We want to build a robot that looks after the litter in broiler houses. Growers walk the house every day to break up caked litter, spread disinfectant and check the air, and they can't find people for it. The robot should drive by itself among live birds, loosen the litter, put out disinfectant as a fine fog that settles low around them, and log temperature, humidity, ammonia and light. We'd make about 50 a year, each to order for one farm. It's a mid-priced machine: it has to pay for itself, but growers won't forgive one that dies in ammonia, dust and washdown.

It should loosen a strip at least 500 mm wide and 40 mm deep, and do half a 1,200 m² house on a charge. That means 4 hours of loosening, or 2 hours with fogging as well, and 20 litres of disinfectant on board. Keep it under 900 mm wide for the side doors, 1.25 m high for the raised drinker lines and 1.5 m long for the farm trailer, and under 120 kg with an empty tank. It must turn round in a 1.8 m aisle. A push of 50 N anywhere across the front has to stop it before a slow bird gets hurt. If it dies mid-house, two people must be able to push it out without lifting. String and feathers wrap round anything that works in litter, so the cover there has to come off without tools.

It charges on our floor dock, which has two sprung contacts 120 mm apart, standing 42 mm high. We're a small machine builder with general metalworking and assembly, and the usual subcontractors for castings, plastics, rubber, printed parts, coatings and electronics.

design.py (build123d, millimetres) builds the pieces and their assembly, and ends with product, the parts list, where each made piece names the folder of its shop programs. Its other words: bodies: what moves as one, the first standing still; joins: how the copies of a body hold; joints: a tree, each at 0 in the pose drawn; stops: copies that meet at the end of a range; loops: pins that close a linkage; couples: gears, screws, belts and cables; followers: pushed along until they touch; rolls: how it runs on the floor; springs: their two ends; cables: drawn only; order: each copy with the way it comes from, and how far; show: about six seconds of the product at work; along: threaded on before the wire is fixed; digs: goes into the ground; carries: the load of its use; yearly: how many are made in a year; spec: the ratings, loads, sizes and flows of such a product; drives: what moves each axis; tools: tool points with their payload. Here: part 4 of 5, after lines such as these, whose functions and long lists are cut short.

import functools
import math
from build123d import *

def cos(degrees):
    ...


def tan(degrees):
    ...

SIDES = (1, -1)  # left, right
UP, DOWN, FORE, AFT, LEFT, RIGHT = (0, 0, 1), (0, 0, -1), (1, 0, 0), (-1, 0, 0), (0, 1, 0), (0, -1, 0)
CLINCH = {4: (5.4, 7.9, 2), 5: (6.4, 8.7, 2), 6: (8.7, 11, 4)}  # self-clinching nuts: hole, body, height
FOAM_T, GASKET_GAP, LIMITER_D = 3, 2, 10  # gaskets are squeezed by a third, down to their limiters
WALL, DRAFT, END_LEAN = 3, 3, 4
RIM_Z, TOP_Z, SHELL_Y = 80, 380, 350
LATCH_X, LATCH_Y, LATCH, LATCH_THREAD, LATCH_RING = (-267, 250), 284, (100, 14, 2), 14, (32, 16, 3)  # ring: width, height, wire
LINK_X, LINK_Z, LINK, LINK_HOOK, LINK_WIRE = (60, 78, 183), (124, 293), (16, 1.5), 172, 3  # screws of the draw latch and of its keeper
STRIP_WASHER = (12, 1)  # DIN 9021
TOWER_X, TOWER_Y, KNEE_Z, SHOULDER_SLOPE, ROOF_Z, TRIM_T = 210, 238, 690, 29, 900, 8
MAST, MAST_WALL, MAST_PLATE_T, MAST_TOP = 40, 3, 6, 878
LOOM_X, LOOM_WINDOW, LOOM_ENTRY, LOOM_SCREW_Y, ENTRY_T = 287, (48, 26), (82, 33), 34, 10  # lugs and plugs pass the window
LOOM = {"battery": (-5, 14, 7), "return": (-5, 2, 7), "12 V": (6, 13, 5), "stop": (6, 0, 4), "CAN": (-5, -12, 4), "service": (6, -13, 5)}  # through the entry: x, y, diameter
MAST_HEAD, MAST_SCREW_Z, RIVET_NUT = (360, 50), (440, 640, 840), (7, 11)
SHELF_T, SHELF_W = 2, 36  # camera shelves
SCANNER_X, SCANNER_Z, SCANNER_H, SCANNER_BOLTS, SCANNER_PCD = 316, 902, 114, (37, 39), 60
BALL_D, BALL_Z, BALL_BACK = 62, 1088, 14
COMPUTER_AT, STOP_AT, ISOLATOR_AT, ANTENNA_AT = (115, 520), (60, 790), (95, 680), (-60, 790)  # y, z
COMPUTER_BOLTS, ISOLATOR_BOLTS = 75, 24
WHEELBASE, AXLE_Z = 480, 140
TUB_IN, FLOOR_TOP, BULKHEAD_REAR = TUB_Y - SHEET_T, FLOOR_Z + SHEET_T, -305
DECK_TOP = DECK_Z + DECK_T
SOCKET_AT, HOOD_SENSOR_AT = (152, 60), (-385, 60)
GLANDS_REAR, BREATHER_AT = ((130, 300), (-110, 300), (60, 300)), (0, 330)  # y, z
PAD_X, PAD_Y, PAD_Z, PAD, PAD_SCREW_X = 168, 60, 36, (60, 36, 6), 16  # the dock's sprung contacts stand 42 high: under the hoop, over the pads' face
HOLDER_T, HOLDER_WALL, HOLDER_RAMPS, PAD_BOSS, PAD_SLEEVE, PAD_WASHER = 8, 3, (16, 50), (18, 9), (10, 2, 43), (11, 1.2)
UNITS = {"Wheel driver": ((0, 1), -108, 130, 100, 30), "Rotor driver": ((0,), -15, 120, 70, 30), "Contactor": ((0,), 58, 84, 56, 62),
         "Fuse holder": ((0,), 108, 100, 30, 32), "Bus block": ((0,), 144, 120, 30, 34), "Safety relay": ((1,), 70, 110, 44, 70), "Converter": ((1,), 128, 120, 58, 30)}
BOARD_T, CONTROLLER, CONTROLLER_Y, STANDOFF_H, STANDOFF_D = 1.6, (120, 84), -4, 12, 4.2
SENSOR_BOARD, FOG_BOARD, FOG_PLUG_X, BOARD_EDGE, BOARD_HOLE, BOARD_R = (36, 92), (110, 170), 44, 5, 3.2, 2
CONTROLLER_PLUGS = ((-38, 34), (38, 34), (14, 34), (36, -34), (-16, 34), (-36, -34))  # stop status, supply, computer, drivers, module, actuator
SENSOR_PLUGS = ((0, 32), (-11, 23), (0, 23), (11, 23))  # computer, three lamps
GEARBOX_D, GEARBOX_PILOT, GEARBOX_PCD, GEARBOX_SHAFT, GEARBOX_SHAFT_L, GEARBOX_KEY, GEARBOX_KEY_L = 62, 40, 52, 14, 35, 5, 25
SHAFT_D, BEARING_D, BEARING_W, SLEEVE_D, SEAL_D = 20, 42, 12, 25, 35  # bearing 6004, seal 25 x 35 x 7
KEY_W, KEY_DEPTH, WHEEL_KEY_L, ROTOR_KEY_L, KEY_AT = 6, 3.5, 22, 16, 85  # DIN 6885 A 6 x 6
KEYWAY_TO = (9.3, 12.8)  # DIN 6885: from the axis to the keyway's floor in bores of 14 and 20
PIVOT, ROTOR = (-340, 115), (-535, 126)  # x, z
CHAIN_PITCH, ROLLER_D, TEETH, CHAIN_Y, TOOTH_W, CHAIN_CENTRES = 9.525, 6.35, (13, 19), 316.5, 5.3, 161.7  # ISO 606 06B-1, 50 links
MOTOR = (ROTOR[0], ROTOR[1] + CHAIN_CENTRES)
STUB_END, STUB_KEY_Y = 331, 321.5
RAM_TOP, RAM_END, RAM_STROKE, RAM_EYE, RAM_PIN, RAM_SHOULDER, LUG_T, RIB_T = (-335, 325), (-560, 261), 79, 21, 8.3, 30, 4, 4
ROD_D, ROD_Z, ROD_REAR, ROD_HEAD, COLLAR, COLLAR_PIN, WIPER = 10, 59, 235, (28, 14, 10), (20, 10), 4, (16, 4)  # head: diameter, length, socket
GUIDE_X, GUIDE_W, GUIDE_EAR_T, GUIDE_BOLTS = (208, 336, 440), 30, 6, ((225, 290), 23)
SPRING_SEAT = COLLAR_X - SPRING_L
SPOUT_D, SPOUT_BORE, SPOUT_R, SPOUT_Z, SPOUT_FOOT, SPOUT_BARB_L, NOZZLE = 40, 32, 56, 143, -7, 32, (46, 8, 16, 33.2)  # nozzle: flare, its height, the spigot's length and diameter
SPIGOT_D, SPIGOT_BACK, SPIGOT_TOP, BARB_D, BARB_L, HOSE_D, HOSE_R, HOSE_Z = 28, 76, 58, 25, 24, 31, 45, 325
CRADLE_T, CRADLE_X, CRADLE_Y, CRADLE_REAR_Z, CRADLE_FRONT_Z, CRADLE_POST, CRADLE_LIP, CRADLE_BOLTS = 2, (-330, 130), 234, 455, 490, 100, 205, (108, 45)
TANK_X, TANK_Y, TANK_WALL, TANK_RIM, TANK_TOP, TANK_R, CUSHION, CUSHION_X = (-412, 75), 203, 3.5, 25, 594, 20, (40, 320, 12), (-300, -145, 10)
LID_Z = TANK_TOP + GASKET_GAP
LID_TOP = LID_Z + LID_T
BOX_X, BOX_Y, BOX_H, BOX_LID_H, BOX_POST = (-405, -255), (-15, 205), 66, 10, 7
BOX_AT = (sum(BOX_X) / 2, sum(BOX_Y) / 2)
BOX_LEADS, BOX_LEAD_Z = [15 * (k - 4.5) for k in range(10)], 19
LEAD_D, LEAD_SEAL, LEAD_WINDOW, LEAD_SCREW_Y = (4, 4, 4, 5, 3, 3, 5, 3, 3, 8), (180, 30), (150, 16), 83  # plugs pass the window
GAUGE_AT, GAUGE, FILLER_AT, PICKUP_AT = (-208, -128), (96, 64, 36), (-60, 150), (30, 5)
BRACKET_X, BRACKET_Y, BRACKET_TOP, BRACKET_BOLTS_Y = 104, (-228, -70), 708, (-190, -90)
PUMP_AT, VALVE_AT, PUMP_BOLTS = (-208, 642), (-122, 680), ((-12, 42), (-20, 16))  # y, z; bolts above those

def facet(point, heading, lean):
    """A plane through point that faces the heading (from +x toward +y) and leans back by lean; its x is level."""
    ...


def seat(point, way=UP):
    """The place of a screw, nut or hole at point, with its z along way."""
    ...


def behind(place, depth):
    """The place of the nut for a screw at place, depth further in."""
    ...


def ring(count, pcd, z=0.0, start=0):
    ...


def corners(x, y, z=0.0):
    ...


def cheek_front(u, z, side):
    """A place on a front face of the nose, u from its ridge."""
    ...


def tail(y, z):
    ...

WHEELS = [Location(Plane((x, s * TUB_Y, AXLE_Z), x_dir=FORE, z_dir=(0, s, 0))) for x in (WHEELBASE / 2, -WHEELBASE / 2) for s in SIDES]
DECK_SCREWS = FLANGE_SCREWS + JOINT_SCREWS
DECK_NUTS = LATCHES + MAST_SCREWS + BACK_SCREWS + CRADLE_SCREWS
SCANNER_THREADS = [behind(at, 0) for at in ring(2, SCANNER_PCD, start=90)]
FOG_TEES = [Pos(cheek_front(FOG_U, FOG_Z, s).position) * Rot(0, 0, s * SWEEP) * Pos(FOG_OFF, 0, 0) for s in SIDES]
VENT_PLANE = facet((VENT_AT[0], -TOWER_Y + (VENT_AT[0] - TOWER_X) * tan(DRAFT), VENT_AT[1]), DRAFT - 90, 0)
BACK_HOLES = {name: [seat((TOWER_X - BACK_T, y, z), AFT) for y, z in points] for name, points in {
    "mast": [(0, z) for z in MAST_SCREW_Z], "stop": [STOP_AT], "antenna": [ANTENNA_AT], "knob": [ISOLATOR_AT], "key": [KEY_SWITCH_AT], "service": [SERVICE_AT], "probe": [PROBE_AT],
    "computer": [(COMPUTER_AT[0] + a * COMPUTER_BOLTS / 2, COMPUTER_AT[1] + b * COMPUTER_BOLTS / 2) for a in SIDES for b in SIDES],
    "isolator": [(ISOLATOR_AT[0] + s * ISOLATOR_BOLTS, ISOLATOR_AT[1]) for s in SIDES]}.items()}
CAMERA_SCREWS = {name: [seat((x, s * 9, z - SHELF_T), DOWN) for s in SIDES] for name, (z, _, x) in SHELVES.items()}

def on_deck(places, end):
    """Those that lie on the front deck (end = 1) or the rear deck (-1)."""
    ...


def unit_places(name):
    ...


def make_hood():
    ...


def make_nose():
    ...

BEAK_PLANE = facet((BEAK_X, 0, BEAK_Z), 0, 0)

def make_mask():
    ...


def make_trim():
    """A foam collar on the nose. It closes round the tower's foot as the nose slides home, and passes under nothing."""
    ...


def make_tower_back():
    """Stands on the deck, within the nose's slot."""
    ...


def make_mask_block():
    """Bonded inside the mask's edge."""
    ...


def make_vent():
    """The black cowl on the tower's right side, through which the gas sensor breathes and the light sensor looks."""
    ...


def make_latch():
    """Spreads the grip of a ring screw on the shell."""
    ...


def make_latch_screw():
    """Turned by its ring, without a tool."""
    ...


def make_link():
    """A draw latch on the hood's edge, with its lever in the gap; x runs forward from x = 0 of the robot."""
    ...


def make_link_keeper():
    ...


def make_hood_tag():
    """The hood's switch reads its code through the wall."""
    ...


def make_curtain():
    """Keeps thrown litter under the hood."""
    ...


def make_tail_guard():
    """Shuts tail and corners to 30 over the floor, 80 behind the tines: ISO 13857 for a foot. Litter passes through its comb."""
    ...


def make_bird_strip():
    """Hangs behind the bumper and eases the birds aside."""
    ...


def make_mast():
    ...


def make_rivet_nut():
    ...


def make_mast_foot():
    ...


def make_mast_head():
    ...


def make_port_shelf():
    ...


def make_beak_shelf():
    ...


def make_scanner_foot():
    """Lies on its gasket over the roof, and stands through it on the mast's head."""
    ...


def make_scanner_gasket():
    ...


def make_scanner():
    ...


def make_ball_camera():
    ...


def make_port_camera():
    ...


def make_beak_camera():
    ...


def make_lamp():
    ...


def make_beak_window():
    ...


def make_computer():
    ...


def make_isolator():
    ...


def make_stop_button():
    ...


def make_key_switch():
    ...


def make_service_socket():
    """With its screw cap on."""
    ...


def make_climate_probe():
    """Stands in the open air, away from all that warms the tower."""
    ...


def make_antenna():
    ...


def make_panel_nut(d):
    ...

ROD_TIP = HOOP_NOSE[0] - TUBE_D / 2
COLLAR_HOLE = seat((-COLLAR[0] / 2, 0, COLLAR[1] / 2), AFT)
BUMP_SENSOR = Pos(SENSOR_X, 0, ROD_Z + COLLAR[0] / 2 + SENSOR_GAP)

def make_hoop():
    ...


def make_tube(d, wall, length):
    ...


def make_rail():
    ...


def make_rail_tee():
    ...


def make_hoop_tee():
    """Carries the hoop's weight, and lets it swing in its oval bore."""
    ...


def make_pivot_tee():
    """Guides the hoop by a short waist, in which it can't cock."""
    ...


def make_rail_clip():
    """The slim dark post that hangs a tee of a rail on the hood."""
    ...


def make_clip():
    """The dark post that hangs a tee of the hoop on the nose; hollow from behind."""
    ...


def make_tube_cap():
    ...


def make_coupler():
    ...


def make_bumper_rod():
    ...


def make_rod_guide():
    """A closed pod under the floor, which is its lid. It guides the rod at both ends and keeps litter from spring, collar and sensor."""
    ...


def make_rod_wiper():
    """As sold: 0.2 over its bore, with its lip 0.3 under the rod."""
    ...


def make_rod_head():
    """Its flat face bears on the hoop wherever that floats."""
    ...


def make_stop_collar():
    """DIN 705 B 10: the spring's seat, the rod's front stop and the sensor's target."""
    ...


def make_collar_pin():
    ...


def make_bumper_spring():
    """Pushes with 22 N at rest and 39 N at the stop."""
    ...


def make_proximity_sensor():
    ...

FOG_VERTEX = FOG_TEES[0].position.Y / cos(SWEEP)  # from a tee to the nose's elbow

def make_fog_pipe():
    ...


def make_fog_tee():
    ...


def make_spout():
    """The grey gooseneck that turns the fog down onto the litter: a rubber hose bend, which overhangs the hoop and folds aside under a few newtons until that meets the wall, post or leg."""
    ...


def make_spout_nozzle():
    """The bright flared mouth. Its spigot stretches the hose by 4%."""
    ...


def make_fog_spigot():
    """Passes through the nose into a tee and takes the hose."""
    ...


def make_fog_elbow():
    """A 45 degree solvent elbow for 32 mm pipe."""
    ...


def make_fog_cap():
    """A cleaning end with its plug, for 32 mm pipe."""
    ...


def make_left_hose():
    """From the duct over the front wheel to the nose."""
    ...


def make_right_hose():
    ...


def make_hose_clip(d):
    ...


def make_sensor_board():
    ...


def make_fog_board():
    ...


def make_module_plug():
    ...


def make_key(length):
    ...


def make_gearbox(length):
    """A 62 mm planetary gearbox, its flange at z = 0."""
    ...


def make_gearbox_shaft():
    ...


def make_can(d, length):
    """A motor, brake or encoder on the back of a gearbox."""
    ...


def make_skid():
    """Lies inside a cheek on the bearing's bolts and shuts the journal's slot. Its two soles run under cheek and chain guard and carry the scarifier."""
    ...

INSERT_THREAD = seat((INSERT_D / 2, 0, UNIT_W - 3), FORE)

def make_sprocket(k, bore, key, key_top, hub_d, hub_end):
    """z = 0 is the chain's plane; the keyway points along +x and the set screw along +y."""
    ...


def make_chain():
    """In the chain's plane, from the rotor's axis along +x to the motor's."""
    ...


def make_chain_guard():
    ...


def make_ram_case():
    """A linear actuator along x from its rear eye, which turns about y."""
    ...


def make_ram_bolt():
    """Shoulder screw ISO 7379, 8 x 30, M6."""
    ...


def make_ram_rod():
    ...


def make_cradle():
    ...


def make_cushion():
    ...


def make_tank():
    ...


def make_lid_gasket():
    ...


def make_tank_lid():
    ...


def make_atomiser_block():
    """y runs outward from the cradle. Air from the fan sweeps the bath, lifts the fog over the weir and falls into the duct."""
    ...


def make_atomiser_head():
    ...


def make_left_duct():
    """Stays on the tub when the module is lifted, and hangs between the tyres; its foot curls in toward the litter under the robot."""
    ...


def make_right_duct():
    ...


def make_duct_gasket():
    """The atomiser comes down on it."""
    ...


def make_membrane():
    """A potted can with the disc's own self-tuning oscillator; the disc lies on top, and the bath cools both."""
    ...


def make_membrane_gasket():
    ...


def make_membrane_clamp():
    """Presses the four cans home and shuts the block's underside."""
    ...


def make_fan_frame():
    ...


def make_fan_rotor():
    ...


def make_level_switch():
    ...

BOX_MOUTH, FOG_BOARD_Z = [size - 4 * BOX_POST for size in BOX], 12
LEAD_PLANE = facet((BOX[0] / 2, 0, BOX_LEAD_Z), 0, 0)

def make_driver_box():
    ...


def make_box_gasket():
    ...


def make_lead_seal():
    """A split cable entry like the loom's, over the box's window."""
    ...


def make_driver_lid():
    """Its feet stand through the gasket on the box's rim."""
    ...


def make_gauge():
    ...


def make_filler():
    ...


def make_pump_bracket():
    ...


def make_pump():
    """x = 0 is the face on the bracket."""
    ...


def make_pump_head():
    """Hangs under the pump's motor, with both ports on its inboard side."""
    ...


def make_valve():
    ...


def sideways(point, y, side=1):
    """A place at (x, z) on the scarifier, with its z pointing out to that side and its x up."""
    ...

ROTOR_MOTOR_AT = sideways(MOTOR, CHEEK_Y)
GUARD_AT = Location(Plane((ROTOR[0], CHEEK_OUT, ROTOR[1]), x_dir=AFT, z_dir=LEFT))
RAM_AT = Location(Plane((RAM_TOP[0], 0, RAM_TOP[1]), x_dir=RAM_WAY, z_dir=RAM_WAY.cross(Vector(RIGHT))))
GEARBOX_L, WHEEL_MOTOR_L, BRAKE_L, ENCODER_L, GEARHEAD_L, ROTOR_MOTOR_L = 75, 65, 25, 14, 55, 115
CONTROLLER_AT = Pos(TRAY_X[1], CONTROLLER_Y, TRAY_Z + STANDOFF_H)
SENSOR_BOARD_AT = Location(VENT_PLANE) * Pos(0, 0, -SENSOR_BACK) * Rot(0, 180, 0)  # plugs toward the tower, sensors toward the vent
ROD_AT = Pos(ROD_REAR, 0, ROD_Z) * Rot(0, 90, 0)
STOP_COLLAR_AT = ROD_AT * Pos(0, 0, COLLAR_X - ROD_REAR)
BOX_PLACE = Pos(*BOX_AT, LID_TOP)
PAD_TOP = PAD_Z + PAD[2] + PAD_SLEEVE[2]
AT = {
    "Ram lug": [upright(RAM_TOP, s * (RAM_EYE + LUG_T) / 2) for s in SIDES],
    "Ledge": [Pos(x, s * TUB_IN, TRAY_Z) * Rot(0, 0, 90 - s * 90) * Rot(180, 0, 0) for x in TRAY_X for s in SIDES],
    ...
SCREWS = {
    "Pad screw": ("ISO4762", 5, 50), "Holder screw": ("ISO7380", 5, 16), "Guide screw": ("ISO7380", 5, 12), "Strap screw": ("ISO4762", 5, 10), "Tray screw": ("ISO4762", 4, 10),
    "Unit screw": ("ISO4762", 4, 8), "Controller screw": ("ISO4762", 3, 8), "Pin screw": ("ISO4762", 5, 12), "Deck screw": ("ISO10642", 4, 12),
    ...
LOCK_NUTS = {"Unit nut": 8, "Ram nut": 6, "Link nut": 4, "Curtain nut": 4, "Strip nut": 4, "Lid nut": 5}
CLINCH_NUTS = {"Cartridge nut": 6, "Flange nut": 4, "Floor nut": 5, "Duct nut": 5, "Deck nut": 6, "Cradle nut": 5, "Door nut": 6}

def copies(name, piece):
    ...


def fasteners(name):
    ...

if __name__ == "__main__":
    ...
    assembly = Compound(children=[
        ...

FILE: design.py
        *copies("Skid", make_skid()),  # Skid
        *fasteners("Unit bolt"),  # Unit bolt
        *fasteners("Unit nut"),  # Unit nut
        ROTOR_MOTOR_AT * make_gearbox(GEARHEAD_L),  # Rotor gearhead-1
        ROTOR_MOTOR_AT * make_gearbox_shaft(),  # Rotor gearhead shaft-1
        ROTOR_MOTOR_AT * Pos(0, 0, -GEARHEAD_L) * make_can(80, ROTOR_MOTOR_L),  # Rotor motor-1
        *fasteners("Gearhead screw"),  # Gearhead screw
        sideways(ROTOR, STUB_KEY_Y) * make_key(ROTOR_KEY_L),  # Rotor key-1
        sideways(MOTOR, CHAIN_Y) * make_sprocket(0, GEARBOX_SHAFT, GEARBOX_KEY, KEYWAY_TO[0], 28, -14),  # Motor sprocket-1
        sideways(ROTOR, CHAIN_Y) * make_sprocket(1, SHAFT_D, KEY_W, KEYWAY_TO[1], 42, 14),  # Rotor sprocket-1
        *fasteners("Set screw"),  # Set screw
        sideways(ROTOR, CHAIN_Y) * make_chain(),  # Chain-1
        GUARD_AT * make_chain_guard(),  # Chain guard-1
        *fasteners("Guard screw"),  # Guard screw
        RAM_AT * make_ram_case(),  # Depth actuator-1
        RAM_AT * make_ram_rod(),  # Actuator rod-1
        *copies("Ram bolt", make_ram_bolt()),  # Ram bolt
        *fasteners("Ram nut"),  # Ram nut
        Pos() * make_hood(),  # Hood-1
        Pos() * make_nose(),  # Nose-1
        *copies("Latch", make_latch()),  # Latch
        *copies("Latch screw", make_latch_screw()),  # Latch screw
        *copies("Link", make_link()),  # Link
        *copies("Link keeper", make_link_keeper()),  # Link keeper
        *fasteners("Link screw"),  # Link screw
        *fasteners("Link nut"),  # Link nut
        Pos(*HOOD_SENSOR_AT, TOP_Z) * make_hood_tag(),  # Hood tag-1
        tail(0, RIM_Z) * Pos(0, 0, -WALL) * make_tail_guard(),  # Tail guard-1
        tail(0, RIM_Z) * make_curtain(),  # Curtain-1
        *fasteners("Curtain screw"),  # Curtain screw
        *fasteners("Curtain nut"),  # Curtain nut
        *copies("Bird strip", make_bird_strip()),  # Bird strip
        *fasteners("Strip screw"),  # Strip screw
        *copies("Strip washer", make_tube(STRIP_WASHER[0], (STRIP_WASHER[0] - 4.3) / 2, STRIP_WASHER[1])),  # Strip washer
        *fasteners("Strip nut"),  # Strip nut
        *copies("Rail clip", make_rail_clip()),  # Rail clip
        *copies("Clip", make_clip()),  # Clip
        *copies("Rail tee", make_rail_tee()),  # Rail tee
        *copies("Pivot tee", make_pivot_tee()),  # Pivot tee
        *copies("Hoop tee", make_hoop_tee()),  # Hoop tee
        *fasteners("Clip screw"),  # Clip screw
        *copies("Rail", make_rail()),  # Rail
        *copies("Coupler", make_coupler()),  # Coupler
        *copies("Rail cap", make_tube_cap()),  # Rail cap
        Pos() * make_hoop(),  # Hoop-1
        *copies("Hoop cap", make_tube_cap()),  # Hoop cap
        *copies("Hoop sleeve", make_coupler()),  # Hoop sleeve
        ROD_AT * make_bumper_rod(),  # Bumper rod-1
        seat((ROD_TIP, 0, ROD_Z), FORE) * make_rod_head(),  # Rod head-1
        STOP_COLLAR_AT * make_stop_collar(),  # Stop collar-1
        behind(STOP_COLLAR_AT * COLLAR_HOLE, 0) * make_collar_pin(),  # Collar pin-1
        seat((GUIDE_X[2] - WIPER[1], 0, ROD_Z), FORE) * make_rod_wiper(),  # Rod wiper-1
        seat((SPRING_SEAT, 0, ROD_Z), FORE) * make_bumper_spring(),  # Bumper spring-1
        Pos() * make_rod_guide(),  # Rod guide-1
        *fasteners("Guide screw"),  # Guide screw
        BUMP_SENSOR * make_proximity_sensor(),  # Bumper sensor-1
        *copies("Sensor nut", make_panel_nut(12)),  # Sensor nut
        *copies("Fog tee", make_fog_tee()),  # Fog tee
        *copies("Spout", make_spout()),  # Spout
        *copies("Spout nozzle", make_spout_nozzle()),  # Spout nozzle
        *copies("Spout clip", make_hose_clip(SPOUT_D)),  # Spout clip
        *copies("Fog spigot", make_fog_spigot()),  # Fog spigot
        *copies("Fog pipe", make_fog_pipe()),  # Fog pipe
        *copies("Fog cap", make_fog_cap()),  # Fog cap
        Pos((FOG_TEES[0] * Pos(0, -FOG_VERTEX, 0)).position) * make_fog_elbow(),  # Fog elbow-1
        Pos() * make_left_hose(),  # Left hose-1
        Pos() * make_right_hose(),  # Right hose-1
        *copies("Hose clip", make_hose_clip(HOSE_D)),  # Hose clip
        Pos(0, 0, DECK_TOP) * make_mast_foot(),  # Mast foot-1
        Pos() * make_mast(),  # Mast-1
        Pos(0, 0, MAST_TOP) * make_mast_head(),  # Mast head-1
        *copies("Mast nut", make_rivet_nut()),  # Mast nut
        *fasteners("Mast screw"),  # Mast screw
        Pos() * make_port_shelf(),  # Port shelf-1
        Pos() * make_beak_shelf(),  # Beak shelf-1
        *fasteners("Shelf screw"),  # Shelf screw
        Pos() * make_port_camera(),  # Thermal camera-1
        Pos() * make_beak_camera(),  # Depth camera-1
        *fasteners("Camera screw"),  # Camera screw
        Pos() * make_tower_back(),  # Tower back-1
        *fasteners("Back foot screw"),  # Back foot screw
        *fasteners("Back screw"),  # Back screw
        Location(facet((TOWER_X, *COMPUTER_AT), 180, 0)) * make_computer(),  # Computer-1
        Location(facet((TOWER_X, *ISOLATOR_AT), 180, 0)) * make_isolator(),  # Isolator-1
        *fasteners("Panel screw"),  # Panel screw
        BACK_HOLES["stop"][0] * make_stop_button(),  # Stop button-1
        BACK_HOLES["key"][0] * make_key_switch(),  # Key switch-1
        BACK_HOLES["service"][0] * make_service_socket(),  # Service socket-1
        *copies("Button nut", make_panel_nut(22)),  # Button nut
        BACK_HOLES["antenna"][0] * make_antenna(),  # Antenna-1
        BACK_HOLES["probe"][0] * make_climate_probe(),  # Climate probe-1
        *copies("Antenna nut", make_panel_nut(10)),  # Antenna nut
        Pos(0, 0, TOP_Z) * make_trim(),  # Trim-1
        Pos() * make_mask(),  # Mask-1
        *copies("Mask block", make_mask_block()),  # Mask block
        *fasteners("Mask screw"),  # Mask screw
        *copies("Lamp", make_lamp()),  # Lamp
        Location(BEAK_PLANE) * make_beak_window(),  # Beak window-1
        Location(VENT_PLANE) * make_vent(),  # Vent-1
        SENSOR_BOARD_AT * make_sensor_board(),  # Sensor board-1
        *fasteners("Sensor screw"),  # Sensor screw
        Pos() * make_scanner_foot(),  # Scanner foot-1
        Pos(SCANNER_X, 0, ROOF_Z - (SCANNER_X - TOWER_X) * tan(DRAFT)) * Rot(0, DRAFT, 0) * Pos(0, 0, GASKET_GAP - FOAM_T) * make_scanner_gasket(),  # Scanner gasket-1
        Pos(SCANNER_X, 0, SCANNER_Z) * make_scanner(),  # Scanner-1
        Pos(SCANNER_X - BALL_BACK, 0, SCANNER_Z + SCANNER_H) * make_ball_camera(),  # Ball camera-1
        *fasteners("Scanner screw"),  # Scanner screw
        *fasteners("Foot screw"),  # Foot screw
        Pos() * make_cradle(),  # Cradle-1
        *fasteners("Cradle nut"),  # Cradle nut
        *copies("Cushion", make_cushion()),  # Cushion
        *copies("Atomiser block", make_atomiser_block()),  # Atomiser block
        *copies("Atomiser head", make_atomiser_head()),  # Atomiser head
        *copies("Membrane", make_membrane()),  # Membrane
        *copies("Membrane gasket", make_membrane_gasket()),  # Membrane gasket
        *copies("Membrane clamp", make_membrane_clamp()),  # Membrane clamp
        *fasteners("Clamp screw"),  # Clamp screw
        *copies("Fan", make_fan_frame()),  # Fan
        *copies("Fan rotor", make_fan_rotor()),  # Fan rotor
        *fasteners("Fan screw"),  # Fan screw
        *copies("Level switch", make_level_switch()),  # Level switch
        Pos() * make_left_duct(),  # Left duct-1
        Pos() * make_right_duct(),  # Right duct-1
        *copies("Duct gasket", make_duct_gasket()),  # Duct gasket
        *fasteners("Duct screw"),  # Duct screw
        *fasteners("Atomiser screw"),  # Atomiser screw
        Pos() * make_tank(),  # Tank-1
        Pos(0, 0, TANK_TOP) * make_lid_gasket(),  # Lid gasket-1
        Pos(0, 0, LID_Z) * make_tank_lid(),  # Tank lid-1
        *fasteners("Lid screw"),  # Lid screw
        *fasteners("Lid nut"),  # Lid nut
        BOX_PLACE * make_driver_box(),  # Driver box-1
        BOX_PLACE * Pos(0, 0, FOG_BOARD_Z) * make_fog_board(),  # Fog board-1
        *fasteners("Fog board screw"),  # Fog board screw
        BOX_PLACE * Location(LEAD_PLANE) * make_lead_seal(),  # Lead seal-1
        *fasteners("Seal screw"),  # Seal screw
        BOX_PLACE * Pos(0, 0, BOX_H) * make_box_gasket(),  # Box gasket-1
        BOX_PLACE * Pos(0, 0, BOX_H + GASKET_GAP) * make_driver_lid(),  # Driver lid-1
        *fasteners("Box lid screw"),  # Box lid screw
        *fasteners("Box screw"),  # Box screw
        Pos(*GAUGE_AT, LID_TOP) * make_gauge(),  # Tank gauge-1
        Pos(*FILLER_AT, LID_TOP) * make_filler(),  # Filler-1
        *fasteners("Fitting screw"),  # Fitting screw
        Pos() * make_pump_bracket(),  # Pump bracket-1
        Pos(BRACKET_X, *PUMP_AT) * make_pump(),  # Pump-1
        Pos(BRACKET_X, *PUMP_AT) * make_pump_head(),  # Pump head-1
        Pos(BRACKET_X, *VALVE_AT) * make_valve(),  # Valve-1
        *fasteners("Pump screw"),  # Pump screw
        *fasteners("Cradle screw"),  # Cradle screw
        Pos(*SOCKET_AT, DECK_TOP) * make_module_plug(),  # Module plug-1
    ])


# ---------------------------------------------------------------- the product
def named(*names):
    """All copies of these pieces."""
    return [f"{name}-{k + 1}" for name in names for k in range(len(AT.get(name, [name])))]


def share(k, count, *names):
    """The k-th of count equal shares of these pieces' copies: those of one wheel, or of one side."""
    return [copy for name in names for each in [len(AT[name]) // count] for copy in named(name)[k * each:(k + 1) * each]]


def put(things, way=UP, travel=20):
    return {"put": named(things) if isinstance(things, str) else list(things), "from": [round(v, 6) for v in way], "travel": travel}


def home(name, travel=None, only=None):
    """Steps that bring the copies in along their own z."""
    ways = {}
    for copy, place in zip(named(name), AT[name]):
        if only is None or copy in only:
            ways.setdefault(tuple(round(v, 6) + 0 for v in place.z_axis.direction), []).append(copy)
    return [put(group, way, travel or (SCREWS[name][2] + 2 if name in SCREWS else 12)) for way, group in ways.items()]


def singly(name, travel=None):
    return [step for copy in named(name) for step in home(name, travel, [copy])]


def past_crossbar(things, side):
    """Down into the tub ahead of the crossbar (1) or behind it (-1), and then in under it."""
    return {"put": things, "path": [[0, 0, 210], [side * 20, 0, 0], [0, 0, 120]]}


def unit(name, steps, way, travel):
    """A group that is built aside and then put in."""
    return [{"group": name, "steps": steps}, put(["@" + name], way, travel)]


def first(*things):
    return {"put": list(things)}


def joined(how, ones, others):
    others = [others] * len(ones) if isinstance(others, str) else others
    return [[one, other, how] for one, other in zip(ones, others)]


def made(material, finish, *names, folder=None):
    return {name: {"folder": folder or name.lower().replace(" ", "_"), "material": material, "finish": finish} for name in names}


def bought(what, finish, material, grams, threads=(), **more):
    return {"bought": what, "finish": finish, "material": material, "grams": grams, **({"threads": list(threads)} if threads else {}), **more}


def tapped(places, d, depth, male=False, pitch=None):
    pitch = pitch or {3: 0.5, 4: 0.7, 5: 0.8, 6: 1, 8: 1.25, 10: 1.5}[d]
    return [{"male": male, "d": d, "pitch": pitch, "from": list(at.position), "to": list((at * Pos(0, 0, -depth)).position)} for at in places]


WHEEL_DRIVE = "brushless geared motor 24 V 100 W, 100:1 planetary, with spring brake, encoder and one plugged lead"
ROTOR_DRIVE = "brushless geared motor 24 V 250 W, 8:1 planetary, with Hall sensors"
WHEEL = "pneumatic wheel 280 x 95 with knobbly tyre on a 6 inch rim"
INBOARD_BEARING, OUTBOARD_BEARING = "ball bearing 61905-2RS C3, 25 x 42 x 9", "ball bearing 6004-2RS C3, 20 x 42 x 12"  # C3, as both rings are pressed
DOSING_PUMP = "diaphragm dosing pump 24 V 10 W with suction filter"
RAM = "linear actuator 24 V 750 N IP66, self-locking, with end switches and potentiometer"
FLANGE_UNIT, BLOWER = "stainless flange bearing unit KFL004, triple-lip seals", "fan 80 x 80 x 25 with brushless motor 24 V 4 W, IP68"
MIST_MODULE = "potted ultrasonic mist module 24 V DC 20 W IP68, self-tuning, with its gasket"
ALU, BRIGHT, BLACK, WHITE, RED = "aluminium", "stainless steel", "black plastic", "white plastic", "#c8321e paint"

PIECES = {
    **made("ASA", WHITE, "Hood", "Nose", "Mask"),
    **made("HDPE", WHITE, "Tank", "Tank lid"),
    **made("aluminium 5052-H32", ALU, "Tub", "Front bulkhead", "Rear bulkhead", "Ram lug", "Battery tray", "Port shelf", "Beak shelf"),
    **made("aluminium 5052-H32", "black anodised aluminium", "Rear deck", "Front deck", "Latch"),
    **made("aluminium 5052-H32", "white paint", "Tower back"),
    **made("aluminium 5052-H32", RED, "Tail guard"),
    **made("aluminium 6061-T6", ALU, "Crossbar", "Rear tray", "Front tray", "Mast foot", "Mast head", "Motor flange", "Bearing housing", "Hub", "Outer spacer"),
    **made("aluminium 6063-T6", ALU, "Ledge", "Mast"),
    **made("aluminium 6063-T6", "white paint", "Hoop", "Rail"),
    **made("stainless steel 303", BRIGHT, "Wheel shaft", "Sleeve", "Deck pin"),
    **made("stainless steel 304", BRIGHT, "Hub plate", "Battery strap", "Pivot shaft", "Bumper rod", "Membrane clamp", "Pump bracket"),
    **made("stainless steel 304", BRIGHT, "Bumper spring"),  # hard-drawn spring wire of that family, 1.4310
    **made("stainless steel 304", "black paint", "Cradle"),
    **made("mild steel S235", RED, "Drive cheek", "Idle cheek", "Rotor cover", "Rotor door", "Beam", "Arm", "Rib", "Skid"),
    **made("mild steel S235", "#e8641e paint", "Rotor tube", "Rotor stub", "Tine disc"),
    **made("wear steel 450 HB", RED, "Left tine", "Right tine"),
    **made("copper", "nickel", "Charge pad"),
    **made("brass C360", "nickel", "Pad sleeve"),
    **made("PA12", BLACK, "Atomiser block", "Atomiser head", "Left duct", "Right duct", "Driver box", "Driver lid", "Vent", "Scanner foot", "Chain guard", "Rod guide", "Rod head", "Pad holder"),
    **made("PA12", "dark grey plastic", "Clip", "Rail clip"),
    **made("PA12", WHITE, "Fog tee", "Fog spigot", "Spout nozzle", "Mask block", "Rail tee", "Pivot tee", "Hoop tee"),
    **made("PVC", WHITE, "Fog pipe"),
    **made("TPE", "clear", "Curtain"),
    **made("rubber EPDM", "black rubber", "Bird strip", "Cushion"),
    **made("foam", "black rubber", "Trim", "Deck gasket", "Lid gasket", "Box gasket", "Scanner gasket", "Duct gasket", "Strap pad"),  # closed-cell EPDM
    **made("FR4", "green plastic", "Controller board", "Sensor board", "Fog board"),
    **{name: {"bought": f"{standard} {'' if standard == 'TAPPING' else 'M'}{d}x{length}", "finish": BRIGHT} for name, (standard, d, length) in SCREWS.items()},
    **{name: {"bought": f"ISO10511 M{d}", "finish": BRIGHT} for name, d in LOCK_NUTS.items()},
    **{name: {"bought": f"CLINCH M{d}", "finish": BRIGHT} for name, d in CLINCH_NUTS.items() if name != "Cradle nut"},

    "Cradle nut": bought("self-clinching nut M5 for stainless sheet, precipitation-hardened A286", BRIGHT, "stainless steel", 1, tapped([Pos(0, 0, CLINCH[5][2])], 5, CLINCH[5][2] + 0.9)),
    "Standoff": {"bought": f"STANDOFF M3x{STANDOFF_H}"},
    "Gland": {"bought": "GLAND M16", "finish": BLACK},
    "Breather": bought("pressure-equalising membrane vent M16 x 1.5, IP67, with its O-ring", BLACK, "PA6", 4, tapped([Pos()], 16, 8, True, 1.5)),
    "Gland nut": bought("lock nut M16 x 1.5 for a cable gland", BLACK, "PA6", 2, tapped([Pos(0, 0, 4)], 16, 4, False, 1.5)),
    "Limiter": bought("spacer washer 5.3 x 10 x 2", BRIGHT, "stainless steel 304", 1),
    "Pad washer": bought("conical spring washer DIN 6796 M5", BRIGHT, "stainless steel 304", 1),
    "Latch screw": bought("hand screw M6 x 14 with folding ring", BRIGHT, "stainless steel 304", 16, tapped([Pos()], 6, LATCH_THREAD, True)),
    "Door screw": bought("hand screw M6 x 14 with folding ring", BRIGHT, "stainless steel 304", 16, tapped([Pos()], 6, LATCH_THREAD, True)),
    "Link": bought("draw latch with long base and wire bail", BRIGHT, "stainless steel 304", 45),
    "Link keeper": bought("catch plate for a draw latch", BRIGHT, "stainless steel 304", 4),
    "Loom grommet": bought("split cable entry IP65 for 6 cables with plugs", BLACK, "PA6", 25),
    "Lead seal": bought("split cable entry IP65 for 10 cables with plugs", BLACK, "PA6", 50),
    "Strip washer": bought("large washer DIN 9021 M4", BRIGHT, "stainless steel 304", 1),
    "Inboard bearing inner ring": bought(INBOARD_BEARING, "steel", "bearing steel 100Cr6", 14),
    "Inboard bearing outer ring": bought(INBOARD_BEARING, "steel", "bearing steel 100Cr6", 28),
    "Bearing inner ring": bought(OUTBOARD_BEARING, "steel", "bearing steel 100Cr6", 24),
    "Bearing outer ring": bought(OUTBOARD_BEARING, "steel", "bearing steel 100Cr6", 45),
    "Wheel gearbox": bought(WHEEL_DRIVE, "steel", "steel", 950, tapped(ring(4, GEARBOX_PCD), 5, 10)),
    "Wheel gearbox shaft": bought(WHEEL_DRIVE, "steel", "steel", 70),
    "Wheel motor": bought(WHEEL_DRIVE, "black paint", "steel", 700),
    "Wheel brake": bought(WHEEL_DRIVE, "zinc steel", "steel", 250),
    "Wheel encoder": bought(WHEEL_DRIVE, BLACK, "PC", 30),
    "Shaft seal": bought("double-lip shaft seal 25 x 35 x 7 FKM", "black rubber", "rubber FKM", 6),
    "Wheel key": bought("parallel key DIN 6885 A 6 x 6 x 22", BRIGHT, "stainless steel 316", 5),
    "Rotor key": bought("parallel key DIN 6885 A 6 x 6 x 16", BRIGHT, "stainless steel 316", 4),
    "Rim": bought(WHEEL, "black paint", "aluminium", 480),
    "Tyre": bought(WHEEL, "black rubber", "rubber NR", 1150),
    "Hub boss": bought("thick spacer washer 10.5 x 24 x 8", BRIGHT, "stainless steel 304", 23),
    "Bush": bought("flanged polymer bush 16 x 18 x 7", "#d8c98c plastic", "acetal (POM)", 1),
    "Flange unit": bought(FLANGE_UNIT, BRIGHT, "stainless steel 304", 210),
    "Flange insert": bought(FLANGE_UNIT, BRIGHT, "stainless steel 420", 50, tapped([INSERT_THREAD], 4, 4)),
    "Rotor gearhead": bought(ROTOR_DRIVE, "steel", "steel", 700, tapped(ring(4, GEARBOX_PCD), 5, 10)),
    "Rotor gearhead shaft": bought(ROTOR_DRIVE, "steel", "steel", 80),
    "Rotor motor": bought(ROTOR_DRIVE, "black paint", "steel", 1900),
    "Motor sprocket": bought("sprocket 06B-1, 13 teeth, finished bore 14 with keyway", "steel", "steel C45", 65, tapped([seat((0, 14, -9.5), LEFT)], 5, 7)),
    "Rotor sprocket": bought("sprocket 06B-1, 19 teeth, finished bore 20 with keyway", "steel", "steel C45", 175, tapped([seat((0, 21, 9.5), LEFT)], 5, 11)),
    "Chain": bought("roller chain 06B-1, 50 links", "blackened steel", "steel", 195),
    "Depth actuator": bought(RAM, BLACK, "PA6-GF30", 720),
    "Actuator rod": bought(RAM, BRIGHT, "stainless steel 304", 180),
    "Ram bolt": bought("hardened shoulder screw ISO 7379 8 x 30, M6", "zinc steel", "steel", 19, tapped([Pos(0, 0, -RAM_SHOULDER)], 6, 11, True)),
    "Battery": bought("LiFePO4 battery 12.8 V 50 Ah with protection board and thermistor", "dark grey plastic", "ABS", 7000),
    "Wheel driver": bought("dual brushless motor driver 24 V 2 x 15 A with CAN, brake outputs, safe speed, direction and torque off, and keyed plugs", "black anodised aluminium", "aluminium", 330),
    "Rotor driver": bought("brushless motor driver 24 V 30 A with CAN, safe torque off and keyed plugs", "black anodised aluminium", "aluminium", 240),
    "Contactor": bought("DC contactor 100 A, coil 24 V, with mirror contact and precharge", BLACK, "PBT-GF30 V0", 300),
    "Fuse holder": bought("fuse holder with MIDI fuses 60 A and 30 A and a MOSFET ideal diode for charging", BLACK, "PBT-GF30 V0", 90),
    "Bus block": bought("two-pole distribution block 100 A with electronic breakers reset over CAN, one way on a feed of its own", BLACK, "PBT-GF30 V0", 140),
    "Safety relay": bought("programmable safety relay 24 V with six two-channel inputs, six outputs and CAN", "yellow plastic", "PC V0", 200),
    "Converter": bought("DC-DC converter 24 V to 12 V 60 W", ALU, "aluminium", 220),
    "Module socket": bought("panel socket M23, 8 poles 20 A, keyed, IP67", "nickel", "brass", 50, tapped([Pos()], 20, 18, True, 1.5) + tapped([Pos(0, 0, 16)], 23, 12, True, 1)),
    "Module plug": bought("cable plug M23, 8 poles 20 A, keyed, IP67", "nickel", "brass", 90, tapped([Pos(0, 0, 16)], 23, 11, False, 1)),
    "Hood sensor": bought("coded RFID safety switch M12 24 V IP67, two channels, with plug", "nickel", "brass", 25, tapped([Pos(0, 0, 40)], 12, 40, True, 1)),
    "Hood tag": bought("coded tag for the RFID safety switch", BLACK, "PBT-GF30", 2),
    "Bumper sensor": bought("inductive safety sensor M12 24 V IP67, range 4 mm", "nickel", "brass", 25, tapped([Pos(0, 0, 40)], 12, 40, True, 1)),
    "Sensor nut": bought("lock nut M12 x 1", "nickel", "brass", 5, tapped([Pos(0, 0, 4)], 12, 4, False, 1)),
    "Mast nut": bought("knurled blind rivet nut M5, flush head", BRIGHT, "stainless steel 304", 2, tapped([Pos()], 5, RIVET_NUT[1])),
    "Rod wiper": bought("rod wiper 10 x 16 x 4", "black rubber", "rubber NBR", 1),
    "Stop collar": bought("shaft collar DIN 705 B 10", BRIGHT, "stainless steel 303", 17),
    "Collar pin": bought("spring pin ISO 8752 4 x 20", BRIGHT, "stainless steel 420", 1.3),
    "Coupler": bought("PVC sleeve for 25 mm tube", WHITE, "PVC", 18),
    "Hoop sleeve": bought("PVC sleeve for 25 mm tube", WHITE, "PVC", 18),
    "Rail cap": bought("PVC end cap for 25 mm tube", WHITE, "PVC", 14),
    "Hoop cap": bought("PVC end cap for 25 mm tube", WHITE, "PVC", 14),
    "Fog elbow": bought("PVC solvent elbow 45 degrees for 32 mm pipe", WHITE, "PVC", 35),
    "Fog cap": bought("PVC cleaning end for 32 mm pipe", WHITE, "PVC", 60),
    "Left hose": bought("spiral EPDM ducting hose 25 x 3", "black rubber", "rubber EPDM", 190),
    "Right hose": bought("spiral EPDM ducting hose 25 x 3", "black rubber", "rubber EPDM", 190),
    "Spout": bought("EPDM hose bend 180 degrees, 32 x 4", "#7d7f78 rubber", "rubber EPDM", 160),
    "Spout clip": bought("worm-drive hose clip 32-50", BRIGHT, "stainless steel 304", 17),
    "Hose clip": bought("worm-drive hose clip 25-40", BRIGHT, "stainless steel 304", 15),
    "Thermal camera": bought("thermal camera 12 V 2 W", BLACK, "aluminium", 120, tapped([at * Pos(0, 0, -SHELF_T) for at in CAMERA_SCREWS["port"]], 4, 8)),
    "Depth camera": bought("stereo depth camera USB 5 V 2 W", BLACK, "aluminium", 75, tapped([at * Pos(0, 0, -SHELF_T) for at in CAMERA_SCREWS["beak"]], 4, 8)),
    "Computer": bought("fanless computer 12 V 20 W IP65 with CAN and Wi-Fi", "black anodised aluminium", "aluminium", 620, tapped(corners(COMPUTER_BOLTS / 2, COMPUTER_BOLTS / 2), 4, 10)),
    "Isolator": bought("battery isolator switch 100 A", "red plastic", "PA6-GF30 V0", 150, tapped([Pos(s * ISOLATOR_BOLTS, 0, 0) for s in SIDES], 4, 10)),
    "Stop button": bought("emergency stop button 22 mm, two NC contacts, IP65", "red plastic", "PC V0", 45, tapped([Pos()], 22, 14, True, 1)),
    "Key switch": bought("key switch 22 mm 24 V IP65, three positions", BLACK, "PC V0", 60, tapped([Pos()], 22, 14, True, 1)),
    "Service socket": bought("panel socket 22 mm, 2 poles 24 V 10 A, IP67, with cap and blocking diode", BLACK, "PA6 V0", 25, tapped([Pos()], 22, 14, True, 1)),
    "Climate probe": bought("temperature and humidity probe 12 V 0.1 W, RS-485, panel mount M10", WHITE, "PC", 25, tapped([Pos()], 10, 12, True, 1)),
    "Button nut": bought("panel nut M22 x 1", BLACK, "PA6", 2, tapped([Pos(0, 0, 4)], 22, 4, False, 1)),
    "Antenna": bought("Wi-Fi stub antenna, panel mount M10", BLACK, "ASA", 30, tapped([Pos()], 10, 12, True, 1)),
    "Antenna nut": bought("panel nut M10 x 1", "nickel", "brass", 4, tapped([Pos(0, 0, 4)], 10, 4, False, 1)),
    "Lamp": bought("LED light bar 12 V 1 W with smoked lens", BLACK, "PC", 12),
    "Beak window": bought("infrared filter window 76 x 12", BLACK, "acrylic", 4),
    "Scanner": bought("laser scanner 360 degrees 12 V 8 W IP67", "#24262a plastic", "aluminium", 830, tapped(SCANNER_THREADS, 4, 10) + tapped([Pos(-BALL_BACK, 0, SCANNER_H)], 12, 12, False, 1)),
    "Ball camera": bought("panoramic ball camera on an M12 stalk, 5 V 1 W, wired through the scanner", "chrome", "aluminium", 160, tapped([Pos()], 12, 10, True, 1)),
    "Membrane": bought(MIST_MODULE, BRIGHT, "PP", 34),
    "Membrane gasket": bought(MIST_MODULE, "black rubber", "rubber EPDM", 1),
    "Fan": bought(BLOWER, BLACK, "PBT-GF30", 60),
    "Fan rotor": bought(BLOWER, BLACK, "PBT-GF30", 35),
    "Level switch": bought("optical level switch M8 5 V with its O-ring", "clear", "PPSU", 5, tapped([Pos()], 8, 16, True, -1.25)),
    "Tank gauge": bought("ultrasonic level sensor 5 V IP67", BLACK, "PP", 160, tapped([seat((s * 36, 0, 0), DOWN) for s in SIDES], 4, 10)),
    "Filler": bought("tank filler with vented refill valve", WHITE, "PP", 45, tapped([seat((s * 33, 0, 0), DOWN) for s in SIDES], 4, 8)),
    "Pump": bought(DOSING_PUMP, BLACK, "PP", 520, tapped([seat((0, 0, z), AFT) for z in PUMP_BOLTS[0]], 4, 10)),
    "Pump head": bought(DOSING_PUMP, "#b9b36a plastic", "PP", 100),
    "Valve": bought("twin solenoid valve 24 V 2 x 3 W, normally closed", BLACK, "PP", 280, tapped([seat((0, 0, z), AFT) for z in PUMP_BOLTS[1]], 4, 10)),
}

WHEEL_NAMES = ("front left wheel", "front right wheel", "rear left wheel", "rear right wheel")
FAN_NAMES = ("left fan", "right fan")
BODIES = {
    "frame": ["Tub-1"],
    **{name: share(k, 4, "Wheel gearbox shaft", "Wheel shaft", "Inboard bearing inner ring", "Bearing inner ring", "Sleeve", "Wheel key", "Hub", "Rim", "Tyre", "Wheel bolt", "Hub plate", "Plate screw", "Hub boss", "Hub screw") for k, name in enumerate(WHEEL_NAMES)},
    "scarifier": named("Drive cheek", "Idle cheek", "Rotor cover", "Rotor door", "Door nut", "Door screw", "Beam", "Arm", "Rib", "Skid", "Bush", "Flange unit", "Unit bolt", "Unit nut", "Rotor gearhead", "Rotor motor", "Gearhead screw",
                       "Chain", "Chain guard", "Guard screw") + ["Ram bolt-2", "Ram nut-2"],
    "rotor": named("Rotor tube", "Rotor stub", "Tine disc", "Left tine", "Right tine", "Tine bolt", "Flange insert", "Insert screw", "Rotor key", "Rotor sprocket") + ["Set screw-2"],
    "rotor drive": named("Rotor gearhead shaft", "Motor sprocket") + ["Set screw-1"],
    "actuator": ["Depth actuator-1"],
    "actuator rod": ["Actuator rod-1"],
    "bumper": named("Hoop", "Hoop cap", "Hoop sleeve"),
    "bumper rod": named("Bumper rod", "Rod head", "Stop collar", "Collar pin"),
    **{name: [f"Fan rotor-{k + 1}"] for k, name in enumerate(FAN_NAMES)},
}

DECK_NUT_SETS = [named("Deck nut")[:len(on_deck(DECK_NUTS, -1))], named("Deck nut")[len(on_deck(DECK_NUTS, -1)):]]
JOINS = [
    # TIG welds on the tub and the mast, MIG on the scarifier. The tub's are tight and fill the corners under the gasket; their beads are not drawn
    *joined("weld", named("Front bulkhead", "Rear bulkhead", "Ledge", "Crossbar"), "Tub-1"),
    *joined("weld", named("Ram lug"), "Rear bulkhead-1"),
    *joined("weld", named("Mast foot", "Mast head"), "Mast-1"),
    *joined("weld", named("Drive cheek", "Idle cheek", "Arm", "Rib"), "Beam-1"),
    *joined("weld", named("Drive cheek", "Idle cheek", "Rib"), "Rotor cover-1"),
    *joined("weld", named("Rotor stub", "Tine disc"), "Rotor tube-1"),
    *joined("press", named("Cartridge nut", "Floor nut", "Duct nut") + named("Flange nut")[:10], "Tub-1"),
    *joined("press", named("Flange nut")[10:], ["Front bulkhead-1"] * 2 + ["Rear bulkhead-1"] * 2),
    *joined("press", DECK_NUT_SETS[0], "Rear deck-1"),
    *joined("press", DECK_NUT_SETS[1], "Front deck-1"),
    *joined("press", named("Cradle nut"), "Cradle-1"),
    *joined("press", named("Door nut"), "Rotor cover-1"),
    *joined("crimp", named("Mast nut"), "Mast-1"),
    *joined("press", named("Standoff"), "Front tray-1"),
    *joined("press", named("Inboard bearing inner ring", "Bearing inner ring"), named("Wheel shaft") * 2),
    *joined("press", named("Inboard bearing outer ring", "Bearing outer ring", "Shaft seal"), named("Bearing housing") * 3),
    *joined("press", named("Bush"), named("Arm")),
    ["Collar pin-1", "Bumper rod-1", "press"],
    ["Rod wiper-1", "Rod guide-1", "press"],
    ["Rod head-1", "Bumper rod-1", "glue"],
    *joined("clamp", named("Spout clip"), named("Spout")),
    *joined("press", named("Spout") * 2, named("Fog tee", "Spout nozzle")),
    *joined("clamp", named("Hose clip"), ["Left hose-1"] * 2 + ["Right hose-1"] * 2),
    *joined("press", ["Left hose-1", "Left hose-1", "Right hose-1", "Right hose-1"], ["Fog spigot-1", "Left duct-1", "Fog spigot-2", "Right duct-1"]),
    *joined("glue", named("Rail tee", "Pivot tee", "Hoop tee"), named("Rail clip") + named("Clip")[::2] + named("Clip")[1::2]),
    *joined("glue", named("Rail tee", "Rail cap"), ["Rail-1", "Rail-1", "Rail-2", "Rail-2"] * 2),
    *joined("glue", named("Coupler"), named("Rail")),
    *joined("glue", named("Hoop cap", "Hoop sleeve"), "Hoop-1"),
    *joined("glue", named("Fog pipe", "Fog spigot"), ["Fog tee-1", "Fog tee-1", "Fog tee-2", "Fog tee-2"] + named("Fog tee")),
    *joined("glue", named("Fog cap") + ["Fog elbow-1"] * 2, ["Fog pipe-2", "Fog pipe-4", "Fog pipe-1", "Fog pipe-3"]),
    *joined("glue", named("Mask block", "Lamp", "Beak window", "Vent"), "Mask-1"),
    *joined("glue", named("Cushion"), "Cradle-1"),
    *joined("glue", named("Strap pad"), named("Battery strap")),
    *joined("glue", named("Trim", "Hood tag", "Scanner gasket", "Duct gasket"), named("Nose", "Hood", "Scanner foot", "Left duct", "Right duct")),
    *joined("glue", named("Pad sleeve"), "Pad holder-1"),
    ["Pad holder-1", "Tub-1", "glue"],  # bedded in sealant round its bosses; so is the rod's pod
]


def wheel_steps(k):
    """A drive goes in and comes out from outside, whole; its lead and plug follow through the tub's hole. Its flange is bedded in sealant, which is not drawn"""
    out, mine = WHEELS[k].z_axis.direction, lambda *names: share(k, 4, *names)
    rings = [mine(f"{bearing} inner ring", f"{bearing} outer ring") for bearing in ("Inboard bearing", "Bearing")]
    return [
        *unit(f"gearmotor {k + 1}", [first(*mine("Wheel gearbox", "Wheel gearbox shaft", "Wheel motor", "Wheel brake", "Wheel encoder")), put(mine("Motor flange"), out, 38), put(mine("Gearbox screw"), out, 30)], out, 190),
        *unit(f"axle {k + 1}", [first(*mine("Wheel shaft")), put(rings[0], out, 76), put(mine("Sleeve")[:1], out, 64), put(mine("Outer spacer"), out, 64), put(rings[1], out, 52),
                                *unit(f"housing {k + 1}", [first(*mine("Bearing housing")), put(mine("Shaft seal"), -out, 66)], out, 94),
                                put(mine("Sleeve")[1:], out, 40)], out, 34),
        put(mine("Cartridge screw"), out, 60),
    ]


def wheel_fitting(k):
    out, mine = WHEELS[k].z_axis.direction, lambda *names: share(k, 4, *names)
    return [put(mine("Wheel key"), FORE, 10), put(mine("Hub"), out, 30), put(mine("Rim", "Tyre"), out, 70), put(mine("Wheel bolt"), out, 18), put(mine("Hub plate"), out, 40), put(mine("Plate screw"), out, 14),
            put(mine("Hub boss"), out, 12), put(mine("Hub screw"), out, 32)]


def atomiser_steps(k):
    mine = lambda *names: share(k, 2, *names)
    return unit(f"atomiser {k + 1}", [
        first(*mine("Atomiser block")), put(mine("Membrane", "Membrane gasket"), DOWN, 28), put(mine("Membrane clamp"), DOWN, 28), put(mine("Clamp screw"), DOWN, 15), put(mine("Level switch"), (0, -SIDES[k], 0), 24),
        put(mine("Fan", "Fan rotor")), put(mine("Fan screw"), UP, 34), put(mine("Atomiser head"), UP, 40)], (0, SIDES[k], 0), 20)


def rail_steps(k):
    mine = share(k, 2, "Rail tee"), share(k, 2, "Rail clip"), share(k, 2, "Rail cap")
    return unit(f"rail {k + 1}", [first(f"Rail-{k + 1}"), put([f"Coupler-{k + 1}"], AFT, 320), put(mine[0][:1], AFT, 120), put(mine[0][1:], FORE, 210), put(mine[1], UP, 12),
                                  put(mine[2][:1], AFT, 32), put(mine[2][1:], FORE, 32)], (0, SIDES[k], 0), 20)


def fog_steps(k):
    outward = FOG_TEES[k].y_axis.direction * SIDES[k]
    return [put([f"Fog pipe-{2 * k + 1}"], outward, 24), put([f"Fog tee-{k + 1}"], outward, 24), put([f"Fog pipe-{2 * k + 2}"], outward, 24), put([f"Fog cap-{k + 1}"], outward, 24),
            *unit(f"spout {k + 1}", [first(f"Spout-{k + 1}"), put([f"Spout clip-{k + 1}"], DOWN, 28), put([f"Spout nozzle-{k + 1}"], DOWN)], UP, 34)]


def hose_steps(k):
    """On the bench, into the open nose. The rear end goes onto the duct as the nose slides home, and its clip is reached from the side."""
    front, rear = share(k, 2, "Hose clip")
    return [{"group": f"hose {k + 1}", "steps": [first(("Left hose-1", "Right hose-1")[k]), put([front], DOWN, 18), put([rear], AFT)]}, {"put": [f"@hose {k + 1}"], "path": [[0, 0, 26], [-300, 0, 0]]}]


def duct_steps(k):
    return unit(f"duct {k + 1}", [first(("Left duct-1", "Right duct-1")[k]), put([f"Duct gasket-{k + 1}"])], (0, SIDES[k], 0), 140)


ORDER = [
    first("Tub-1"), *home("Cartridge nut"), put(named("Flange nut")[:10], DOWN, 12), *home("Floor nut"), *home("Duct nut"), *[put(named("Ledge")[k::2], (0, -s, 0)) for k, s in enumerate(SIDES)],
    *unit("front wall", [first("Front bulkhead-1"), put(named("Flange nut")[10:12], DOWN, 12)], UP, 300),
    *unit("rear wall", [first("Rear bulkhead-1"), put(named("Flange nut")[12:], DOWN, 12), put("Ram lug", AFT, 32)], UP, 300), put("Crossbar"),
    *unit("pads", [first("Pad holder-1"), put("Pad sleeve", UP, 45)], DOWN, 20), *home("Holder screw"), put("Charge pad", DOWN), past_crossbar(named("Pad washer"), 1), past_crossbar(named("Pad screw"), 1),
    *unit("sensor", [first("Bumper sensor-1"), put(["Sensor nut-1"], UP, 42)], UP, 20), put(["Sensor nut-2"], DOWN, 8), *home("Gland"), put("Breather", FORE, 12), *singly("Gland nut", 8),
    *unit("pod", [first("Rod guide-1"), put("Rod wiper", FORE, 8), put("Stop collar", UP, 30), put("Bumper spring", UP, 30), put("Bumper rod", FORE, 215), put("Collar pin", UP, 30), put("Rod head", FORE)], DOWN, 20), *home("Guide screw"),
    *unit("scarifier", [
        first("Beam-1"), put("Arm", (0.7, 0, -0.7)), *unit("cover", [first("Rotor cover-1"), *home("Door nut")], AFT, 20), put("Rib"), put("Drive cheek", LEFT), put("Idle cheek", RIGHT), *home("Bush"), put("Pivot shaft", LEFT, 380),
        *unit("rotor", [first("Rotor tube-1"), *[put([f"Tine disc-{k}"], way, 290) for k, way in ((3, LEFT), (4, LEFT), (5, LEFT), (2, RIGHT), (1, RIGHT))], *home("Rotor stub", 26),
                        *singly("Left tine", 20), *singly("Right tine", 20), *singly("Tine bolt")], DOWN, 170),
        *[put(share(k, 2, "Flange unit", "Flange insert"), (0, s, 0), 46) for k, s in enumerate(SIDES)], *home("Insert screw"), put("Skid", DOWN, 70), *home("Unit bolt"),
        *[{"put": share(k, 2, "Unit nut"), "path": [[0, -s * 15, 0], [0, 0, -120]]} for k, s in enumerate(SIDES)],
        put(named("Rotor gearhead", "Rotor gearhead shaft", "Rotor motor"), RIGHT, 40), *home("Gearhead screw"), put("Rotor key", UP, 10), put(named("Motor sprocket", "Rotor sprocket"), LEFT, 26), *home("Set screw", 20),
        {"put": ["Chain-1"], "in_place": "wound"}, put("Chain guard", LEFT, 50), *home("Guard screw"),
        put("Rotor door", (-0.7, 0, 0.7)), *home("Door screw", LATCH_THREAD + 2)], AFT, 60),
    *home("Pivot screw"), put(named("Depth actuator", "Actuator rod"), RAM_AT.z_axis.direction, 50),
    *[{"put": [f"{name}-{k}"], "path": [[0, y, 0], [-30, 0, 0], [0, 0, 130]]} for name, y in (("Ram bolt", 52), ("Ram nut", -60)) for k in (1, 2)],
    *[step for k in range(4) for step in wheel_steps(k)], *[step for k in range(4) for step in wheel_fitting(k)], *duct_steps(0), *duct_steps(1), *home("Duct screw"),
    past_crossbar(named("Battery tray"), -1), put("Battery", UP, 300),
    *[step for k in (1, 2) for step in ({"group": f"strap {k}", "steps": [first(f"Battery strap-{k}"), put([f"Strap pad-{k}"], DOWN)]}, past_crossbar([f"@strap {k}"], -1))], past_crossbar(named("Strap screw"), -1),
    put("Rear tray", UP, 160), *unit("front tray", [first("Front tray-1"), put("Standoff", DOWN, 14), put("Controller board"), *home("Controller screw")], UP, 160), *home("Tray screw"),
    put(named(*UNITS), UP, 160), *home("Unit screw"), put("Deck gasket"), put(named("Limiter")[:len(DECK_SCREWS)]),
    # The loom is laid now; the tower's cables are drawn up through the front deck's window, and the split entry is shut round them
    *unit("front deck", [first("Front deck-1"), put(DECK_NUT_SETS[1], DOWN, 12), put("Module socket")], UP, 30), put("Loom grommet"), *home("Loom screw"),
    *unit("rear deck", [first("Rear deck-1"), put(DECK_NUT_SETS[0], DOWN, 12), put("Deck pin"), *home("Pin screw"), put("Hood sensor", DOWN), put(["Sensor nut-3"], DOWN, 46)], UP, 50), *home("Deck screw"),
    *unit("mast", [first("Mast-1"), put("Mast foot", DOWN), put("Mast head"), *home("Mast nut"), put(named("Port shelf", "Beak shelf"), FORE), *home("Shelf screw"), put(named("Thermal camera", "Depth camera")), *home("Camera screw")], UP, 20),
    *home("Mast screw"),
    *unit("back", [first("Tower back-1"), put(named("Computer", "Isolator"), FORE, 40), *home("Panel screw"),
                   put(named("Stop button", "Key switch", "Service socket", "Antenna", "Climate probe"), AFT, 44), put(named("Button nut", "Antenna nut"), FORE, 44)], (-0.6, 0, 0.8), 100),
    *home("Back screw"), *home("Back foot screw"),
    *unit("mask", [first("Mask-1"), put("Mask block", AFT, 26), *home("Lamp"), put("Beak window", FORE),
                   *unit("vent", [first("Vent-1"), put("Sensor board", -VENT_PLANE.z_dir), *home("Sensor screw")], VENT_PLANE.z_dir, 24)], FORE, 250), *home("Mask screw"),
    *unit("scanner", [first("Scanner foot-1"), put("Scanner"), *home("Scanner screw"), put("Scanner gasket", DOWN), put("Ball camera")], UP, 24), *home("Foot screw"),
    # Nose and hood slide on from the ends. They come off by hand with the tower and the module in place, the nose once the fog hoses are unclipped
    *unit("nose", [first("Nose-1"), *[put([f"Bird strip-{k + 1}"], -cheek_front(0, 0, s).z_axis.direction) for k, s in enumerate(SIDES)], *home("Strip screw"), *home("Strip washer"), *home("Strip nut"),
                   *unit("fog pipe", [first("Fog elbow-1"), *fog_steps(0), *fog_steps(1)], FORE, 30), *[put([f"Fog spigot-{k + 1}"], -FOG_TEES[k].x_axis.direction, 22) for k in range(2)], *hose_steps(0), *hose_steps(1),
                   *[put(share(k, 2, "Clip"), (0, s, 0)) for k, s in enumerate(SIDES)], *home("Clip screw", only=named("Clip screw")[8:]), put(named("Pivot tee", "Hoop tee"), DOWN, 12), put("Trim"),
                   put("Hoop", FORE, 340), put("Hoop sleeve", AFT, 145), put("Hoop cap", AFT, 32), *home("Link keeper"), *home("Link screw", only=named("Link screw")[8:]), *home("Link nut", only=named("Link nut")[8:])], FORE, 560),
    *unit("module", [
        first("Cradle-1"), *home("Cradle nut"), *atomiser_steps(0), *atomiser_steps(1), *home("Atomiser screw"), put("Cushion"), put("Tank", UP, 220), put("Lid gasket"), put(named("Limiter")[len(DECK_SCREWS):]),
        *unit("lid", [first("Tank lid-1"), *unit("driver box", [first("Driver box-1"), put("Fog board", UP, 70), *home("Fog board screw")], UP, 20),
                      *home("Box screw"), put(named("Tank gauge", "Filler")), *home("Fitting screw")], UP, 20),
        *unit("pump", [first("Pump bracket-1"), put(named("Pump", "Pump head"), FORE), put("Valve", FORE), *home("Pump screw")], UP, 40), *home("Lid screw"),
        {"put": named("Lid nut")[-2:], "path": [[0, 0, -12], [0, 140, 0], [100, 0, 0]]}, *singly("Lid nut")[:-2],
        # the leads are plugged in through the box's window before it is shut
        put("Lead seal", FORE), *home("Seal screw"), put("Box gasket"), put("Driver lid"), *home("Box lid screw")], UP, 340),
    *home("Cradle screw"), put("Module plug"),
    {"group": "hood", "steps": [first("Hood-1"), put("Hood tag"), put("Tail guard", FORE), put("Curtain", AFT), *home("Curtain screw"), *home("Curtain nut"), *rail_steps(0), *rail_steps(1),
                                *home("Clip screw", only=named("Clip screw")[:8])]},
    {"put": ["@hood"], "path": [[-300, 0, 0], [0, 0, 45], [-460, 0, 0]]},  # lifted, so that the latches' nuts pass over the chain guard
    put("Latch"), *home("Latch screw", LATCH_THREAD + 2), *[{"put": share(k, 2, "Link"), "path": [[LINK_WIRE + 0.3, 0, 0], [0, s * 20, 0]]} for k, s in enumerate(SIDES)],
    # the draw latches are screwed on once, in line with their keepers; a spanner holds the nuts through the gap between the shells
    put(named("Link nut")[:4], FORE, 45), put(named("Link nut")[4:8], FORE, 30), *home("Link screw", only=named("Link screw")[:8]),
]


def laid(d, *corners, body="frame"):
    """Points and directions of a cable that runs through these corners in bends of 3.4 diameters."""
    points, radius = [Vector(p) for p in corners], 3.4 * d
    ways = [(b - a).normalized() for a, b in zip(points, points[1:])]
    marks = [(points[0], ways[0])]
    for corner, u, v in zip(points[1:], ways, ways[1:]):
        half = u.get_angle(v) / 2
        marks += [(corner - u * radius * tan(half), u), (corner + (v - u).normalized() * radius * (1 / cos(half) - 1), (u + v).normalized()), (corner + v * radius * tan(half), v)]
    return [[body, [round(c, 2) for c in at], [round(c, 4) for c in way]] for at, way in marks + [(points[-1], ways[-1])]]


def cable(d, *corners, finish="black rubber", then=()):
    return {"d": d, "finish": finish, "through": laid(d, *corners) + list(then)}


def terminal(name, end, y=0, k=0):
    """On the front (end = 1) or rear (-1) terminal row of a unit."""
    _, _, length, _, height = UNITS[name]
    return (unit_places(name)[k] * Pos(end * (length / 2 - 22), y, height)).position


def above(point, z):
    return Vector(Vector(point).X, Vector(point).Y, z)


def bridge(d, start, end, z, finish="black rubber"):
    """Up from one terminal, along at the height z, and down to another."""
    return cable(d, start, above(start, z), above(end, z), end, finish=finish)


def riser(name, start, z, *rest, finish="black rubber"):
    """Up from a terminal, along at the height z, and through the deck's cable entry into the tower."""
    x, y, d = LOOM[name]
    return cable(d, start, above(start, z), (LOOM_X + x, y, z), (LOOM_X + x, y, TOP_Z + 32), *rest, finish=finish)


def pad_cable(side, z, end, finish="black rubber"):
    """From a charging pad's screw, up between battery and front tray."""
    x, y = PAD_X - PAD_SCREW_X, side * PAD_Y
    return cable(6, (x, y, PAD_TOP + PAD_WASHER[1] + 5), (x, y, 120), (130, y + side * 5, 175), (130, y + side * 5, z), above(end, z), end, finish=finish)


def to_socket(d, start, z, aside):
    return cable(d, start, above(start, z), *[(SOCKET_AT[0], SOCKET_AT[1] + aside, top) for top in (z, SOCKET_LOW)])


def to_gland(k, start, z, x):
    """Up from a terminal, aft at the height z as far as x, and down to a gland of the rear bulkhead."""
    return start, above(start, z), (x, GLANDS_REAR[k][0], z), (BULKHEAD_REAR + 20, *GLANDS_REAR[k])


def way(n):
    """One of the bus block's nine ways."""
    return (unit_places("Bus block")[0] * Pos(10 * (n - 4), 0, UNITS["Bus block"][4])).position


def socket(name, k=0):
    """Where a cable meets a board's connector."""
    place, spots = {"controller": (CONTROLLER_AT, CONTROLLER_PLUGS), "sensor": (SENSOR_BOARD_AT, SENSOR_PLUGS)}[name]
    return (place * Pos(*spots[k], BOARD_T)).position


def wheel_cable(k):
    """Motor, brake and encoder of one wheel, in one lead from the encoder's side to a plug of the driver."""
    front, side = k < 2, SIDES[k % 2]
    end, x = (-1, 140) if front else (1, -125)
    start = terminal("Wheel driver", end, side * 30, front)
    return cable(7, start, above(start, 285), (x, side * 15, 285), (x, side * 15, AXLE_Z), (end * (44 - WHEELBASE) / 2, side * 15, AXLE_Z))


def from_box(k, x):
    """From the fog board out through the box's seal, and in its lane over the lid to x."""
    y, z = BOX_AT[1] + BOX_LEADS[k], LID_TOP + BOX_LEAD_Z
    return (BOX_AT[0] + FOG_PLUG_X, y, z), (BOX_X[1] + 24, y, z), (-135, LANES[k], z), (x, LANES[k], z)


def to_atomiser(k, side, x, z, reach):
    """Over the lid, down the tank's front, along its side and into the atomiser."""
    return cable(LEAD_D[k], *from_box(k, x), (x, LANES[k], z), (x, side * 212, z), (0, side * 212, z), (0, side * (CRADLE_Y + reach), z))
